**Background**
People who take medicine every morning and evening lose track of doses, and many of them have weak hands or poor sight. They fill a week's pills at home, then go out for the day and want to carry only that day's doses. We need a weekly pill organizer whose days can be taken out singly.

**Goals**
- Fourteen separately lidded compartments, morning and evening for seven days. Each holds at least 12 mL and takes a size 000 capsule (26.1 x 9.9 mm) lying down.
- Days told apart at a glance, contents visible with the lids shut, and a flat place for print on every lid.
- A lid opens at 3 to 10 N wherever it is meant to be lifted. It swings at least 90 degrees with all the days in place and stays open for filling. The day's other lid stays shut when the pills are tipped out.
- No lid comes off under a 30 N pull.
- Nothing opens or comes loose in a bag. Any outer closure opens at 8 to 20 N.

**Constraints**
- Whole organizer, shut: at most 235 x 85 x 40 mm, and 160 g empty.
- One day's part, for a pocket: at most 75 x 32 x 35 mm.
- Five years of daily use at 0 to 50 °C, washing by hand, and a 1 m drop when full.
- Materials fit for food contact. Dust stays out; it need not be watertight or child-resistant.
- 300,000 a year. This is a cheap product, and cost matters greatly.
- The maker is a household-goods firm with injection presses, a toolroom, printing and assembly benches. Suppliers offer blow moulding, thermoforming, extrusion, springs, wire and pins, stampings, labels and packaging.

---

**What the day's part must hold**

The largest capsule sets the compartment's length and the 12 mL sets its depth. Two capsules end to end with three 1 mm walls need 55 mm, well inside the 75 mm pocket limit. Side by side in 32 mm, each compartment would be at most 14.5 mm wide, too narrow for a fingertip. So the two doses sit end to end in one pod.

The cup is 64 mm long and 25.5 mm high, with half-round ends. Each compartment is 21.1 mm wide and 30.5 mm long at the rim. Its mean section is about 590 mm², and 590 x 24.4 mm deep gives 14.4 mL. At the floor 29.9 mm of length remains, so the capsule lies down.

**Seven in one row, under a cover**

Clipping seven pods into a bare strip would save a case, but fourteen light lid snaps would then face everything in a bag. A case gives a second closure.

Inside 235 x 85 mm, pods of this size turned lengthwise fit three to a row in two rows, which makes six. Two layers of them would stand 60 mm high against a limit of 40. One row of seven across the case, at 30 mm pitch, fits in 216 mm and reads as a week.

Each pod is 28.4 mm wide over its hinge, which leaves 1.6 mm between neighbours. Curved floor ribs 3 mm high hold the round ends with 0.25 mm of play a side, so neighbours cannot touch at their feet. With two neighbours at the ends of that play 1.1 mm is left, and a flap's apron moves out by 0.5 mm, play included, as it opens. At 29 mm pitch it would have only 0.1 mm. The pods stand 9.6 mm above the tray's rim, where fingers grip their ends.

**One plastic that bends, shows and survives**

Polystyrene is clearer, but it breaks in a thin hinge. Clarified polypropylene in a food-contact grade bends, shows the pills and stands washing. The case is clear. The pods are tinted in seven colours from the same tools.

Hinges are webs 0.3 mm thick and 1.5 mm long between root radii. Folded through 180 degrees, the case's web has a radius of 1.5/π = 0.48 mm and a surface strain of 0.15/0.48 = 31%. A flap's web bends only 90 degrees when shut, at half that strain. Both are flexed while still warm from the mould.

**Flaps that hinge at the side**

Hinging both flaps over the divider would put their anchor there, at the cost of compartment length, and two open flaps would lean on each other. I hinge them along the pod's left side. Both can then stand open, and the anchor stays outside the compartments.

The hinge lies 1.5 mm below the flap's top so that the flap clears the next pod. The web is moulded straight, with the flap at 90 degrees, so a freed flap rises by itself when new. A web held shut for days takes some set, and how far the flap then rises is to be tried.

On the right, the cup's wall is set in and the flap overhangs it by 3.25 mm, which gives a thumb something to lift. In the tray the next pod blocks that side, so a tab at each round end stands out 1.2 mm for a fingernail.

**A snap that does not depend on the pod's width**

A plain friction plug would change its force with every 0.1 mm of moulding scatter. Instead, a bead inside the flap's apron catches under a ledge on the cup, with 0.5 mm of overlap. A guide on the flap, 12 mm long and 2.5 mm deep, runs down inside the cup's wall and backs the bead. The bite therefore depends on a few millimetres of each moulding and not on play at the hinge.

With the play taken up, the apron springs about 0.3 mm. At an estimated 25 N/mm that is 7.5 N sideways. The holding face leans 30 degrees, and friction of 0.3 adds 17, so the lift is 7.5 x tan 47° = 8 N. A full compartment weighs about 0.1 N, so the other flap stays shut upside down.

**Pod in two mouldings**

Moulding cup and flaps together would save a tool and seven pressings per organizer. I accept that cost. Separate pieces leave the cup a straight-pull moulding and confine the slides for the beads to the lid's tool.

Both flaps hang on one carrier bar. Its two tongues drop into a channel on the cup's left side, where hooks 6 mm wide and 0.7 mm deep spring out below the channel's outer wall. Their square backs make the joint permanent. A 30 N pull on one flap hangs almost wholly on one hook. An outer wall 4 mm tall would then see an estimated 26 MPa, about the material's yield. Its stress falls with the square of its height, so the wall is 6 mm tall and sees 26 x (4/6)² = 12 MPa. That is for a pull in line with the hook. At the end tab the bar levers about its far end, and the hook takes up to 30 x 50.7/26.5 = 57 N. The wall then sees about 23 MPa, close to yield, which drops further at 50 °C. So the wall must grow taller still, which isn't in the model yet, and the web's resistance to tearing from its end has to be worked out.

**Case closure**

A separate cover on pins would mean another moulding and an assembly step, so tray and cover are one piece joined by a 188 mm web. The web lies 0.6 mm below the rims, half the height of its folded loop with the root radii counted in, so it does not prop them apart.

At the front, a flap 93 mm wide drops into a recess and snaps over two catches 13 mm wide, with 0.8 mm of overlap. Its lower edge curls out 1 mm for a thumb. Four ribs inside the cover pass between the pods and stand 0.3 mm behind the tray's front wall. They back that wall: a squeeze that closes the gap leaves 0.5 mm of the overlap at the rim. Whether the wall bows further at the catches, just below, has to be tested.

The shut cover lies 1.3 mm above the pods. That is less than the 3 mm of the seat ribs, so no pod leaves its seat. It is also less than the 1.7 mm a bead must climb to pass its ledge, so no flap opens while the case is shut.

**Moulding 300,000 cases and 2.1 million pods**

Everything is injection moulded and nothing is bought in except resin and colour.

- **Case:** moulded lying flat, with a slide for the recess and two lifters for the pockets that take the catches. Three gates near the front of the floor fill the tray first, so the melt reaches the whole hinge at nearly the same time and crosses it hot. They sit in dimples 0.4 mm deep, so a stub can end flush with the underside and the case still stands flat.
- **Cup:** outer walls of the compartments 1 mm thick, drafted 0.75 degrees inside and out, which keeps them even. The divider grows from 1 mm at the rim to 1.6 mm at the floor. The gate is at the rear end, away from the floor.
- **Lid:** moulded with bar and flaps in line, so that cavity and core set the web's thickness. Melt enters opposite the hinge.

Mass holds the walls down. The case takes about 80 cm³ and each pod about 10.6 cm³, so 154 cm³ at 0.90 g/cm³ is about 140 g. Pods half as thick again would add some 33 g and break the limit.

**Putting it together**

1. Flex all hinges while warm.
2. Press each lid straight down on the cup of its colour until hooks and beads click.
3. Print the flaps.
4. Lower the pods into the open tray, hinges to the left.
5. Shut the cover.

**Check against the brief**

| Target | Verdict |
|---|---|
| 14 lidded compartments, 12 mL, size 000 capsule | Met: 14.4 mL, capsule lies flat |
| Days distinct, contents visible, place for print | Met: seven tints, clear case, flat flap tops |
| Lid opens at 3 to 10 N | Missed in part: about 8 N at the apron, but by leverage about 15 N at the very tip of the end tab. Moulding scatter could spread the apron's force from 2.7 to 13.4 N |
| Lid swings 90 degrees | Met by estimate: about 120 degrees with neighbours at the ends of their play |
| Lid stays open; other lid stays shut | To be tested |
| 30 N pull on a lid | To be tested; the channel's outer wall is estimated at 12 MPa, under half of yield, when one flap is pulled in line with its hook, but at 23 MPa, close to yield, when pulled at the end tab, so it must first be made taller |
| Outer closure 8 to 20 N | To be tested: estimates run from 12 to 18 N, and scatter may take it outside the range |
| Nothing opens or comes loose in a bag | To be tested: the shut cover blocks pods and flaps, but the latch is untried, and a pod carried alone relies on its flap snaps |
| Organizer 235 x 85 x 40 mm | Met: 216 x 77 x 34.5 mm over hinge and grip |
| 160 g empty | Met: about 140 g |
| Day's part 75 x 32 x 35 mm | Met: 66.4 x 28.4 x 30 mm |
| Five years, washing, 1 m drop | To be tested, above all the drop at 0 °C and the case's hinge over some 3,650 openings, two a day |
| Food contact | To be confirmed: the resin is a food-contact grade, but resin and colours both need the supplier's certificate |
| Dust | To be tested |
| Low cost | Not costed; the two-piece pod is the first place to look for savings |

The snaps are the weak spot. The tools for case and lid should leave steel on the catches, so that forces can be tuned on the first mouldings. Tuning alone will not bring the flaps into range, and that need is missed: before release the apron needs a softer spring and a deeper bite, and the end tabs a place nearer the apron, where leverage adds less, so that apron and tab both open at 3 to 10 N despite scatter. The apron's stiffness, the bite and the tabs' place have to be worked out together and tried in mouldings; the gap between the pods takes a bite of up to 1.1 mm. A pod carried alone is then held shut more lightly, which its test in a bag must cover. The model doesn't have these changes yet: its apron is still stiff, with a shallow bite, and its end tabs are at the tips.

design.py (build123d, millimetres) builds the pieces and their assembly, and ends with product, the parts list, where each made piece names the folder of its shop programs. Its other words: bodies: what moves as one, the first standing still; joins: how the copies of a body hold; joints: a tree, each at 0 in the pose drawn; stops: copies that meet at the end of a range; order: each copy with the way it comes from, and how far; show: about six seconds of the product at work; comes_out: pulls right out; limbs: a latch, tab or flap that bends as part of its piece; yearly: how many are made in a year; spec: the ratings, loads, sizes and flows of such a product.

FILE: design.py
"""Weekly pill organizer: a clear hinged case with seven removable morning-and-evening pods, all in clarified PP."""
from math import pi, radians, sqrt, tan

from build123d import *


WEB, LAND = 0.3, 1.5  # living hinges: thickness, and length between the root radii
PLAY, FIT = 0.2, 0.1  # between moulded faces that pass each other, and that locate each other
LEAD_IN, NOSE = 0.3, 0.4  # chamfer on an edge that must find its way; land on the nose of a catch
RIB_DRAFT, SHUT_OFF = 0.7, 3  # draft of ribs; lean of faces where two tools meet

# Case
CASE_L, CASE_W, CASE_R = 216, 75, 13.5
TRAY_H, COVER_H = 22, 12.5
WALL, DRAFT = 1.6, 1.5
EDGE_R = {TRAY_H: 2.5, COVER_H: 4}  # round the floor of the tray and the top of the cover
LIP_T, LIP_H = 0.7, 1.5
HINGE_L, HINGE_ROOT, OPEN = 188, 0.4, 120
RECESS_W, RECESS_Z, RECESS_R = 94, 4, 3
CATCH_X, CATCH_W, CATCH_TOP, CATCH_DROP = 27, 13, 1.5, 3.5
CATCH_BITE, CATCH_HOLD = 0.8, 45  # overlap, and lean of the holding face from the way the flap leaves
FLAP_W, FLAP_H, FLAP_MID_H, FLAP_R = 93, 10, 7, 4
GRIP_W, GRIP_H, GRIP_OUT = 39, 3, 1
RIB_T, RIB_D, RIB_NOSE, RIBS = 1.1, 5.5, 2.5, 4
RIB_GAP, RIB_RAKE = 0.3, 30  # behind the tray's wall, and the lead-in of the ribs' noses
SEAT_L, SEAT_T, SEAT_H, SEAT_PLAY, CUSP_R = 200, 0.9, 3, 0.25, 1.5
RAMP_T, RAMP_H, RAMP_LEAN = 1.1, 8, 30  # ramps from the walls down to each seat
GATES, GATE_PITCH, GATE_Y, GATE_D, DIMPLE_D, DIMPLE_H = 3, 70, -24, 2, 6, 0.4  # under the tray

# Pods
PODS, PITCH = 7, 30
POD_L, POD_W, CUP_H, LID_H = 64, 27.5, 25.5, 4.5
CUP_T, FLOOR_T, FLOOR_R, CUP_DRAFT = 1, 1.1, 1.2, 0.75
LEFT, RIGHT = -12.6, 10.5  # the cup's straight walls, outside, at the rim
WING_Y, WING_T = 23, 0.8
LID_T, LID_R, LID_DRAFT, LID_GAP = 1.2, 2.5, 2, 1
TAB_OUT, TAB_T, APRON_Y, APRON_H = 1.2, 1, 21, 2.5
SKIRT_T, PLUG_T, PLUG_H, PLUG_LEAD = 1, 1, 1.5, 14
BEAD_Y, BEAD_W, BEAD_BITE, BEAD_HOLD = 13, 8, 0.5, 30  # snap of each flap
GUIDE_L, GUIDE_T, GUIDE_FACE, GUIDE_DRAFT, GUIDE_LEAD = 12, 1.6, 1.4, 5, 40  # the plug lip opposite the bead
BAR_L, BAR_T, WEB_Z = 35, 0.8, 3  # the strip along the left side, and the height at which its webs enter the flaps
TONGUE_Y, TONGUE_W, TONGUE_T = 9, 15, 0.9
HOOK_W, HOOK_H, HOOK_OUT, HOOK_SLACK = 6, 2.5, 0.7, 0.15
STRAP_L, STRAP_T, STRAP_H, STRAP_DROP, SKID_H = 38, 0.8, 6, 4, 3  # outer wall of the cup's channel

# Places that follow
FRONT, SET_BACK = -CASE_W / 2, WALL + PLAY
WEB_DROP = (LAND + HINGE_ROOT) / pi  # radius of the case's folded web, which lies this far under the rims so that they meet
CASE_WEB = Plane((0, CASE_W / 2, TRAY_H - WEB_DROP), x_dir=(0, 1, 0), z_dir=(1, 0, 0))
COVER_FLAT = Pos(0, CASE_W + LAND + 2 * HINGE_ROOT, TRAY_H - COVER_H) * Rot(0, 0, 180)
BEND = radians(180 - OPEN)
HINGE = Vector(0, CASE_W / 2 + HINGE_ROOT + (LAND / BEND - WEB_DROP) * tan(BEND / 2), TRAY_H)  # the line about which the cover shuts
ROW_Y = SET_BACK / 2
SEATS = [Vector((i - (PODS - 1) / 2) * PITCH, ROW_Y, WALL) for i in range(PODS)]
STRAIGHT = (POD_L - POD_W) / 2  # half the length of a pod's straight side
SKIRT_X, BAR_X = POD_W / 2 - SKIRT_T, -POD_W / 2 - FIT  # inner faces of the lid's skirt and bar
WEB_ROOT, WEB_Y = (BAR_T - WEB) / 2, 1.5  # root radius of a flap's web, and where the web begins
BOW = WEB_ROOT + 2 * LAND / pi  # how far the shut web reaches across, and down to the bar
LID_WEB = Plane((BAR_X - BAR_T / 2 + BOW, (WEB_Y + BAR_L / 2) / 2, WEB_Z), x_dir=(-1, 0, 0), z_dir=(0, -1, 0))
PIVOT = LID_WEB.from_local_coords((WEB_ROOT + LAND / 2, BOW - WEB_ROOT - LAND / 2))  # high enough for a flap to clear the next pod
BEAD_X, BEAD_Z = SKIRT_X - FIT - BEAD_BITE, -NOSE - BEAD_BITE / tan(radians(BEAD_HOLD))  # top of the bead's nose, from the rim
STRAP_Z = CUP_H - STRAP_DROP - STRAP_H
TONGUE_X, TONGUE_H = LEFT - 1.5 * FIT, STRAP_DROP + STRAP_H + HOOK_SLACK + HOOK_H
AT_CATCHES = [Plane.YZ.offset(x) for x in (-CATCH_X, CATCH_X)]
AT_GATES = [((i - (GATES - 1) / 2) * GATE_PITCH, GATE_Y) for i in range(GATES)]
UPWARD, RIGHTWARD = (Align.CENTER, Align.MIN), (Align.MIN, Align.CENTER)


def run(height, angle):
    """How far a face that leans by angle moves over that height."""
    return height * tan(radians(angle))


def down(z):
    """A sketch plane at height z that faces down; its y runs toward the front."""
    return Plane((0, 0, z), x_dir=(1, 0, 0), z_dir=(0, 0, -1))


def rim(inset):
    return RectangleRounded(CASE_L - 2 * inset, CASE_W - 2 * inset, CASE_R - inset, mode=Mode.PRIVATE)


def oval(inset):
    return SlotOverall(POD_L - 2 * inset, POD_W - 2 * inset, rotation=90, mode=Mode.PRIVATE)


def web_end(root, bend):
    """Where a living hinge that starts along x ends when it is bent by so many degrees."""
    land = Pos(0, LAND / radians(bend)) * Rot(0, 0, bend) * Pos(0, -LAND / radians(bend)) if bend else Pos(LAND, 0)
    return Pos(root, 0) * land * Pos(root, 0)


def swing(plane, root, drawn, bend):
    """Moves what hangs on a living hinge from the bend at which it is drawn to another."""
    return plane.location * web_end(root, bend) * (plane.location * web_end(root, drawn)).inverse()


def web(plane, root, bend, length):
    """A living hinge, with a radius on both sides of each root."""
    with BuildPart() as solid:
        with BuildSketch(plane):
            with BuildLine():
                if bend:
                    JernArc((root, 0), (1, 0), LAND / radians(bend), bend)
                else:
                    Line((root, 0), (root + LAND, 0))
            trace(line_width=WEB)
            with Locations(Location(), web_end(root, bend) * Rot(0, 0, 180)):
                Rectangle(2 * root, WEB + 2 * root)
                with Locations((root, WEB / 2 + root), (root, -WEB / 2 - root)):
                    Circle(root, mode=Mode.SUBTRACT)
        extrude(amount=length / 2, both=True)
    return solid.part


def pan(height, inset=0):
    """The drafted, round-edged solid of tray or cover; with an inset, the room inside it."""
    with BuildPart() as solid:
        with BuildSketch(down(height)):
            add(rim(inset))
        extrude(amount=height - inset, taper=DRAFT)
        fillet(solid.edges().group_by(Axis.Z)[0], EDGE_R[height] - inset)
    return solid.part


def recess(depth):
    """The latch recess, from the tray's set-back wall forward."""
    with BuildPart() as solid:
        with BuildSketch(Plane.XZ.offset(-FRONT - 2 * SET_BACK)) as face:
            with Locations((0, RECESS_Z)):
                Rectangle(RECESS_W, TRAY_H + LIP_H - RECESS_Z, align=UPWARD)
            fillet(face.vertices().group_by(Axis.Y)[0], RECESS_R)
        extrude(amount=depth)
        split(bisect_by=Plane((0, FRONT + SET_BACK, TRAY_H), z_dir=(0, -1, -run(1, DRAFT))))
    return solid.part


def scallops(radius, cusp_r):
    """The outline of the row of pods, with ends of that radius and rounded cusps between them."""
    reach = radius + cusp_r
    cusp_y = sqrt(reach**2 - (PITCH / 2) ** 2)
    with BuildSketch() as row:
        with Locations((0, ROW_Y)):
            with GridLocations(PITCH, 0, PODS, 1):
                SlotCenterToCenter(2 * STRAIGHT, 2 * radius, rotation=90)
            Rectangle((PODS - 1) * PITCH, 2 * (STRAIGHT + cusp_y * radius / reach))
            with GridLocations(PITCH, 2 * (STRAIGHT + cusp_y), PODS - 1, 2):
                Circle(cusp_r, mode=Mode.SUBTRACT)
    return row.sketch


def tray():
    with BuildPart() as part:
        add(pan(TRAY_H))
        add(pan(TRAY_H, WALL), mode=Mode.SUBTRACT)
        # Lip that enters the cover
        with BuildSketch(Plane.XY.offset(TRAY_H)):
            add(rim(WALL - LIP_T))
            add(rim(WALL), mode=Mode.SUBTRACT)
        extrude(amount=LIP_H)
        chamfer(part.faces().sort_by(Axis.Z)[-1].outer_wire().edges(), LEAD_IN)
        # Scalloped floor ribs that seat the pods' ends
        seat_r = POD_W / 2 - run(CUP_H, CUP_DRAFT) + SEAT_PLAY
        with BuildSketch(Plane.XY.offset(WALL)):
            add(scallops(seat_r + SEAT_T, CUSP_R))
            add(scallops(seat_r, CUSP_R + SEAT_T), mode=Mode.SUBTRACT)
            Rectangle(SEAT_L, CASE_W, mode=Mode.INTERSECT)
        extrude(amount=SEAT_H)
        # A ramp at each end of a seat leads the pod in
        with BuildPart():
            with BuildSketch(Plane.XY.offset(WALL / 2)):
                with GridLocations(PITCH, 0, PODS, 1):
                    Rectangle(RAMP_T, CASE_W)
            extrude(amount=WALL / 2 + SEAT_H + RAMP_H, taper=RIB_DRAFT)
            with BuildSketch(Plane.YZ):
                y, z = STRAIGHT + seat_r + FIT, WALL + SEAT_H
                half = [(y, 0), (y, z), (y + run(TRAY_H - z, RAMP_LEAN), TRAY_H)]
                Polygon(*[(ROW_Y + y, z) for y, z in half], *[(ROW_Y - y, z) for y, z in reversed(half)], align=None)
            extrude(amount=CASE_L, both=True, mode=Mode.SUBTRACT)
            add(pan(TRAY_H, WALL / 2), mode=Mode.INTERSECT)
        # Set-back wall and latch recess
        height = TRAY_H - WALL
        foot = WALL + run(height, DRAFT)
        with BuildPart():
            with BuildSketch(Plane.XY.offset(WALL)):
                with Locations((0, FRONT)):
                    Rectangle(RECESS_W + 2 * foot, SET_BACK + foot, align=UPWARD)
            extrude(amount=height, taper=DRAFT)
            add(pan(TRAY_H, WALL / 2), mode=Mode.INTERSECT)
        add(recess(3 * SET_BACK), mode=Mode.SUBTRACT)
        # Two catches, ramped both ways
        root, nose, under = FRONT + SET_BACK + PLAY, FRONT + WALL - CATCH_BITE, TRAY_H - CATCH_DROP
        with BuildSketch(*AT_CATCHES):
            Polygon((root, under - run(root - nose, 90 - CATCH_HOLD)), (root, TRAY_H - CATCH_TOP), (nose, under + NOSE), (nose, under), align=None)
        extrude(amount=CATCH_W / 2, both=True)
        # Dimples in which the gates break off, clear of the table; their stubs are drawn flush
        with BuildSketch():
            with Locations(AT_GATES):
                Circle(DIMPLE_D / 2)
                Circle(GATE_D / 2, mode=Mode.SUBTRACT)
        extrude(amount=DIMPLE_H, mode=Mode.SUBTRACT)
    return part.part


def pockets(reach):
    """The latch flap's two blind pockets for the catches, open inward by reach; their holding faces lie flat on the catches'."""
    floor, edge = FRONT + WALL - CATCH_BITE, COVER_H + CATCH_DROP + FIT
    far, start = edge + run(CATCH_BITE, 90 - CATCH_HOLD), COVER_H + LIP_H + FIT
    with BuildPart() as solid:
        with BuildSketch(*AT_CATCHES):
            Polygon((floor, edge), (floor, edge - 2 * NOSE), (FRONT + WALL, start), (FRONT + WALL + reach, start),
                    (FRONT + WALL + reach, far), (FRONT + WALL, far), align=None)
        extrude(amount=CATCH_W / 2 + 1, both=True)
    return solid.part


def cover():
    """Lying open side up."""
    inner, tip, end = FRONT + WALL, COVER_H + FLAP_MID_H, COVER_H + FLAP_H
    with BuildPart() as part:
        add(pan(COVER_H))
        add(pan(COVER_H, WALL), mode=Mode.SUBTRACT)
        # Rebate for the tray's lip
        with BuildSketch(down(COVER_H)):
            add(rim(WALL - LIP_T - PLAY))
            with Locations((0, -FRONT)):
                Rectangle(FLAP_W, 4 * WALL, mode=Mode.SUBTRACT)
        extrude(amount=LIP_H + PLAY, taper=DRAFT, mode=Mode.SUBTRACT)
        # Latch flap, hollowed in the middle for a fingertip
        with BuildPart():
            with BuildSketch(Plane.XZ.offset(-FRONT)) as face:
                half = [(FLAP_W / 2, COVER_H), (FLAP_W / 2, end), (GRIP_W / 2, tip)]
                Polygon(*half, *[(-x, z) for x, z in reversed(half)], align=None)
                fillet(face.vertices().group_by(Axis.Y)[-1], FLAP_R)
            extrude(amount=-WALL)
            with BuildSketch(Plane.XY.offset(COVER_H)):
                with Locations((0, FRONT)):
                    Rectangle(FLAP_W, WALL, align=UPWARD)
            extrude(amount=FLAP_H, taper=RIB_DRAFT, mode=Mode.INTERSECT)
        add(pockets(PLAY), mode=Mode.SUBTRACT)
        # Lead-ins ahead of the pockets
        with BuildSketch(*AT_CATCHES):
            Polygon((inner, tip - 1.5), (inner, end), (FRONT + NOSE, end), align=None)
        extrude(amount=CATCH_W / 2 + 1, both=True, mode=Mode.SUBTRACT)
        # Thumb grip: the flap's edge curls outward, so that a thumb gets behind it
        with BuildSketch(Plane.YZ):
            Polygon((FRONT + PLAY, tip - GRIP_H), (FRONT + PLAY, tip), (FRONT - GRIP_OUT, tip), (FRONT - GRIP_OUT, tip - NOSE), align=None)
        extrude(amount=GRIP_W / 2, both=True)
        with BuildSketch(Plane.YZ):
            Polygon((inner, tip - GRIP_H / 2), (inner, tip), (FRONT + NOSE, tip), align=None)
        extrude(amount=GRIP_W / 2, both=True, mode=Mode.SUBTRACT)
        # Four ribs between the pods stiffen the flap; their raked noses back the tray's wall, so that a squeeze doesn't unlatch it
        with BuildPart():
            with BuildSketch(Plane.XY.offset(WALL)):
                with Locations((0, inner - PLAY)), GridLocations(PITCH, 0, RIBS, 1):
                    Rectangle(RIB_T, RIB_D, align=UPWARD)
            extrude(amount=COVER_H + RIB_NOSE - WALL, taper=RIB_DRAFT)
            with BuildSketch(Plane.YZ):
                y, z = inner + SET_BACK + RIB_GAP, COVER_H + RIB_NOSE / 3
                Polygon((FRONT, COVER_H - PLAY), (y, COVER_H - PLAY), (y, z), (y + run(tip - z, RIB_RAKE), tip), (FRONT, tip), align=None)
            extrude(amount=FLAP_W, both=True, mode=Mode.SUBTRACT)
    return part.part


def make_case(opening=OPEN):
    """Tray, living hinge and cover in one moulding, which leaves the mould lying flat, at 180 degrees."""
    bend = 180 - opening
    with BuildPart() as case:
        add([tray(), web(CASE_WEB, HINGE_ROOT, bend, HINGE_L), swing(CASE_WEB, HINGE_ROOT, 0, bend) * COVER_FLAT * cover()])
    return case.part


def mouth(inset, side=1, right=RIGHT):
    """One compartment's plan at the rim, shrunk by inset."""
    with BuildSketch() as plan:
        add(oval(CUP_T + inset))
        with Locations((LEFT + CUP_T + inset, side * ((CUP_T + POD_L) / 2 + inset))):
            Rectangle(right - LEFT - 2 * (CUP_T + inset), POD_L, align=RIGHTWARD, mode=Mode.INTERSECT)
        fillet(plan.vertices(), max(2 - inset, 1.5))
    return plan.sketch


def wedge(z):
    """A prism along x from height z to the cup's rim, as wide as the channel is long; its sides lean apart upward."""
    with BuildPart() as solid:
        with BuildSketch(Plane.YZ):
            with Locations((0, CUP_H)):
                Trapezoid(STRAP_L, CUP_H - z, 90 - SHUT_OFF, align=UPWARD, rotation=180)
        extrude(amount=2 * POD_W, both=True)
    return solid.part


def make_cup():
    lean = run(CUP_H, CUP_DRAFT)
    with BuildPart() as cup:
        with BuildSketch(down(CUP_H)):
            add(oval(0))
            with Locations((LEFT, 0)):
                Rectangle(POD_W, POD_L, align=RIGHTWARD, mode=Mode.INTERSECT)
        extrude(amount=CUP_H, taper=CUP_DRAFT)
        fillet(cup.edges().group_by(Axis.Z)[0], FLOOR_R)
        # Two compartments, with the divider between them
        with BuildPart(mode=Mode.SUBTRACT) as rooms:
            with BuildSketch(down(CUP_H)):
                add([mouth(0, 1), mouth(0, -1)])
            extrude(amount=CUP_H - FLOOR_T, taper=CUP_DRAFT)
            fillet(rooms.edges().group_by(Axis.Z)[0], FLOOR_R)
        # Thumb recess on the right, between two wings
        with BuildSketch() as pocket:
            add(oval(lean + WING_T))
            with Locations((RIGHT - lean, 0)):
                Rectangle(POD_W, POD_L, align=RIGHTWARD, mode=Mode.INTERSECT)
            fillet(pocket.vertices().group_by(Axis.X)[0], 0.7)
        extrude(amount=CUP_H, taper=CUP_DRAFT, mode=Mode.SUBTRACT)
        with BuildSketch():
            with Locations((RIGHT, 0)):
                Rectangle(POD_W, 2 * (WING_Y + lean), align=RIGHTWARD)
        extrude(amount=CUP_H, taper=CUP_DRAFT, mode=Mode.SUBTRACT)
        # A ledge at the rim for each flap's bead, ramped underneath
        wall, tip, under = RIGHT - CUP_T / 2, SKIRT_X - FIT, CUP_H + BEAD_Z
        with BuildSketch(Plane.XZ.offset(BEAD_Y), Plane.XZ.offset(-BEAD_Y)):
            Polygon((wall, CUP_H), (wall, under - PLAY), (BEAD_X, under), (tip, CUP_H - NOSE), (tip, CUP_H), align=None)
        extrude(amount=BEAD_W / 2 + 1, both=True)
        # Channel on the left, flush with the lid's bar, with a slot for each tongue; the slots drain downward
        wall, pad, top = LEFT + CUP_T / 2, LEFT - run(STRAP_DROP, RIB_DRAFT), STRAP_Z + STRAP_H
        outer = pad - TONGUE_T - PLAY - STRAP_T
        with BuildPart():
            with BuildSketch(Plane.XZ):
                Polygon((outer - run(STRAP_H, RIB_DRAFT), STRAP_Z), (wall, STRAP_Z), (wall, CUP_H), (LEFT, CUP_H), (pad, top), (outer, top), align=None)
            extrude(amount=POD_L / 2, both=True)
            add(wedge(0), mode=Mode.INTERSECT)
            with BuildSketch(down(top)):
                with Locations((pad, TONGUE_Y), (pad, -TONGUE_Y)):
                    Rectangle(TONGUE_T + PLAY, TONGUE_W + 2 * PLAY, align=(Align.MAX, Align.CENTER))
            extrude(amount=STRAP_H, taper=RIB_DRAFT, mode=Mode.SUBTRACT)
        # Three skids under the channel lead it past the next pod
        with BuildSketch(*[Plane.XZ.offset(y) for y in (0, BAR_L / 2 + FIT, -BAR_L / 2 - FIT)]):
            Polygon((outer, STRAP_Z), (LEFT + PLAY, STRAP_Z - SKID_H), (wall, STRAP_Z), align=None)
        extrude(amount=STRAP_T / 2, both=True)
    return cup.part


def cap(inset, height):
    """The round-edged solid over both flaps; with an inset, the room under it."""
    with BuildPart() as solid:
        with BuildSketch():
            add(oval(inset))
        extrude(amount=height, taper=LID_DRAFT)
        fillet(solid.edges().group_by(Axis.Z)[-1], LID_R - inset)
    return solid.part


def flap():
    """The morning flap, shut."""
    ceiling, start = LID_H - LID_T, CUP_T / 2 + FIT + PLUG_T
    with BuildPart() as part:
        add(cap(0, LID_H))
        split(bisect_by=Plane((0, LID_GAP / 2, 0), z_dir=(0, 1, -run(1, LID_DRAFT))))
        fillet(part.faces().sort_by(Axis.Y)[0].edges().sort_by(Axis.Z)[1:], 1)
        # Lift tab at the round end, within reach while the pod stands in the tray
        with BuildPart() as tab:
            with BuildSketch():
                with Locations((0, STRAIGHT + TAB_OUT + CUP_T)):
                    Circle(POD_W / 2 - CUP_T)
            extrude(amount=TAB_T, taper=LID_DRAFT)
            fillet(tab.edges().group_by(Axis.Z)[-1], TAB_T / 2)
        # Plug lip
        with BuildSketch(down(0)):
            add(mouth(FIT, -1))
        extrude(amount=PLUG_H, taper=PLUG_LEAD)
        # Its guide: the lead-in finds the mouth before the bead meets the ledge, and the steep face above it backs the bead
        face = RIGHT - CUP_T - FIT
        with BuildPart():
            with BuildSketch(down(0)):
                with Locations((face, -BEAD_Y)):
                    Rectangle(2 * GUIDE_T, GUIDE_L, align=(Align.MAX, Align.CENTER))
            extrude(amount=APRON_H, taper=GUIDE_DRAFT)
            split(bisect_by=Plane((face - run(GUIDE_FACE, GUIDE_DRAFT), 0, -GUIDE_FACE), z_dir=(-1, 0, run(1, GUIDE_LEAD))))
        # The room inside lip and guide
        with BuildPart(mode=Mode.SUBTRACT) as room:
            with BuildSketch(Plane.XY.offset(-APRON_H)):
                add(mouth(FIT + PLUG_T, right=RIGHT + PLUG_T - GUIDE_T))
            extrude(amount=APRON_H + ceiling, taper=CUP_DRAFT)
            fillet(room.edges().group_by(Axis.Z)[-1], 1)
        # Hollow between lip and skirt on the right; a shoulder stays that bears on the cup's wall, and a pad that bears on its ledge
        with BuildPart(mode=Mode.SUBTRACT):
            with BuildSketch():
                with Locations((RIGHT - CUP_T / 2 - PLAY, start)):
                    Rectangle(POD_W, WING_Y, align=Align.MIN)
                with Locations((BEAD_X, BEAD_Y)):
                    Rectangle(POD_W / 2, BEAD_W, align=RIGHTWARD, mode=Mode.SUBTRACT)
            extrude(amount=LID_H, taper=CUP_DRAFT)
            add(cap(SKIRT_T, ceiling), mode=Mode.INTERSECT)
        # Apron on the right, which the thumb lifts
        with BuildSketch():
            add(oval(0))
            with Locations((SKIRT_X, start)):
                Rectangle(POD_W, APRON_Y - start, align=Align.MIN, mode=Mode.INTERSECT)
        extrude(amount=-APRON_H)
        # Its bead snaps under the cup's ledge, and is ramped both ways
        with BuildSketch(Plane.XZ.offset(-BEAD_Y)):
            Polygon((SKIRT_X, BEAD_Z + run(SKIRT_X - BEAD_X, 90 - BEAD_HOLD)), (BEAD_X, BEAD_Z), (BEAD_X, BEAD_Z - NOSE), (SKIRT_X, -APRON_H), align=None)
        extrude(amount=BEAD_W / 2, both=True)
        # Flat on the left, which gives the web its room
        with Locations((LID_WEB.origin.X, 0, 0)):
            Box(POD_W, BAR_L + 2 * NOSE, 3 * LID_H, align=(Align.MAX, Align.CENTER, Align.CENTER), mode=Mode.SUBTRACT)
    return part.part

def bar():
    """The morning half of the carrier bar, whose shoulder sits on the cup's channel."""
    outer, face, top, knee = BAR_X - BAR_T, TONGUE_X - TONGUE_T, WEB_Z - BOW, TONGUE_T - STRAP_DROP
    with BuildPart() as part:
        with BuildSketch(Plane.XZ) as section:
            Polygon((outer, -STRAP_DROP), (TONGUE_X, -STRAP_DROP), (TONGUE_X, knee), (BAR_X, knee), (BAR_X, top), (outer, top), align=None)
            fillet(section.vertices().group_by(Axis.Y)[1].sort_by(Axis.X)[0], LEAD_IN)
        extrude(amount=-BAR_L / 2)
        # Chamfered tongue, whose hook snaps under the channel for good
        with Locations((face, TONGUE_Y, -STRAP_DROP)):
            Box(TONGUE_T, TONGUE_W, TONGUE_H - STRAP_DROP, align=(Align.MIN, Align.CENTER, Align.MAX))
        chamfer(part.edges().group_by(Axis.Z)[0], LEAD_IN)
        with BuildSketch(Plane.XZ.offset(-TONGUE_Y)):
            back = HOOK_H - TONGUE_H
            Polygon((face + LEAD_IN, -TONGUE_H), (face + LEAD_IN, back), (face - HOOK_OUT, back), (face - HOOK_OUT, back - NOSE), align=None)
        extrude(amount=HOOK_W / 2, both=True)
    return part.part


def make_lid(bend=90):
    """A snap-in strip of two flaps on one carrier bar; z = 0 lies on the cup's rim.
    It leaves the mould flat, with no bend in its webs: so a freed flap springs up, and stays open in line with the bar."""
    with BuildPart() as lid:
        add([flap(), web(LID_WEB, WEB_ROOT, bend, BAR_L / 2 - WEB_Y), swing(LID_WEB, WEB_ROOT, 90, bend) * bar()])
        mirror(about=Plane.XZ)
    return lid.part


if __name__ == "__main__":
    cup, lid, rim_level = make_cup(), make_lid(), Vector(0, 0, CUP_H)
    assembly = Compound(children=[
        make_case(),  # Case-1
        Location(SEATS[0]) * cup,  # Red cup-1
        Location(SEATS[1]) * cup,  # Orange cup-1
        Location(SEATS[2]) * cup,  # Yellow cup-1
        Location(SEATS[3]) * cup,  # Green cup-1
        Location(SEATS[4]) * cup,  # Teal cup-1
        Location(SEATS[5]) * cup,  # Blue cup-1
        Location(SEATS[6]) * cup,  # Purple cup-1
        Location(SEATS[0] + rim_level) * lid,  # Red lid-1
        Location(SEATS[1] + rim_level) * lid,  # Orange lid-1
        Location(SEATS[2] + rim_level) * lid,  # Yellow lid-1
        Location(SEATS[3] + rim_level) * lid,  # Green lid-1
        Location(SEATS[4] + rim_level) * lid,  # Teal lid-1
        Location(SEATS[5] + rim_level) * lid,  # Blue lid-1
        Location(SEATS[6] + rim_level) * lid,  # Purple lid-1
    ])

TINTS = {"Red": "#e02650", "Orange": "#f5821e", "Yellow": "#f0cb14", "Green": "#6fd040", "Teal": "#1fc4bc", "Blue": "#2a7ae6", "Purple": "#b648e8"}
DOSES = {"morning": 1, "evening": -1}  # the rear and the front compartment
LIFT, SWING = 40, 110  # a pod out of the tray (mm), and a flap open beside the next pod (degrees)


def flap_limb(tint, seat, dose):
    """A flap on its web."""
    y0, y1 = sorted((DOSES[dose] * LID_GAP / 4, DOSES[dose] * POD_L))
    return {"name": f"{tint} {dose} flap", "of": f"{tint} lid-1", "box": [[BAR_X + FIT / 2, y0, -APRON_H - FIT], [POD_W, y1, 2 * LID_H]],
            "at": seat + (PIVOT.X, DOSES[dose] * PIVOT.Y, CUP_H + PIVOT.Z), "axis": [0, -1, 0], "range": [0, SWING]}


product = {
    "name": "Weekly pill organizer",
    "yearly": 300000,
    "pieces": {"Case": {"folder": "case", "material": "PP", "finish": "clear"},
               **{f"{tint} {piece}": {"folder": piece, "material": "PP", "finish": f"translucent {colour} plastic"}
                  for piece in ("cup", "lid") for tint, colour in TINTS.items()}},
    "bodies": {"case": ["Case-1"], **{f"{t} pod": [f"{t} cup-1", f"{t} lid-1"] for t in TINTS}},
    "joins": [[f"{t} lid-1", f"{t} cup-1", "snap"] for t in TINTS],
    "joints": [{"name": f"{t} lift", "type": "slide", "on": "case", "moves": f"{t} pod", "at": seat, "axis": [0, 0, 1],
                "range": [0, LIFT], "comes_out": True} for t, seat in zip(TINTS, SEATS)],
    "stops": [{"joint": "cover", "at": OPEN, "between": ["cover", "Case-1"]},
              *[{"joint": f"{t} lift", "at": 0, "between": [f"{t} cup-1", "Case-1"]} for t in TINTS],
              *[{"joint": f"{t} {dose} flap", "at": 0, "between": [f"{t} {dose} flap", f"{t} cup-1"]} for t in TINTS for dose in DOSES]],
    "limbs": [{"name": "cover", "of": "Case-1", "box": [[-CASE_L, HINGE.Y, 0], [CASE_L, 2 * CASE_W, 2 * CASE_W]],
               "at": HINGE, "axis": [1, 0, 0], "range": [OPEN - 180, OPEN]},
              *[flap_limb(t, seat, dose) for t, seat in zip(TINTS, SEATS) for dose in DOSES]],
    "order": [{"put": ["Case-1"]},
              *[step for t in TINTS for step in (
                  {"group": t, "steps": [{"put": [f"{t} cup-1"]}, {"put": [f"{t} lid-1"], "from": [0, 0, 1], "travel": 15}]},
                  {"put": [f"@{t}"], "from": [0, 0, 1], "travel": LIFT})]],
    "show": [{"move": {"Orange morning flap": SWING, "Blue evening flap": SWING}, "seconds": 0.7},
             {"move": {"Orange morning flap": 0, "Blue evening flap": 0}, "seconds": 0.6},
             {"move": {"Green lift": LIFT}, "seconds": 0.8},
             {"move": {"Green evening flap": SWING}, "seconds": 0.7},
             {"move": {"Green evening flap": 0}, "seconds": 0.6},
             {"move": {"Green lift": 0}, "seconds": 0.7},
             {"move": {"cover": OPEN}, "seconds": 1.2},
             {"move": {"cover": 0}, "seconds": 1}],
    "spec": {"size": [CASE_L, None, None], "grams": 140, "use": "held", "celsius": [0, 50], "drop_mm": 1000},
}
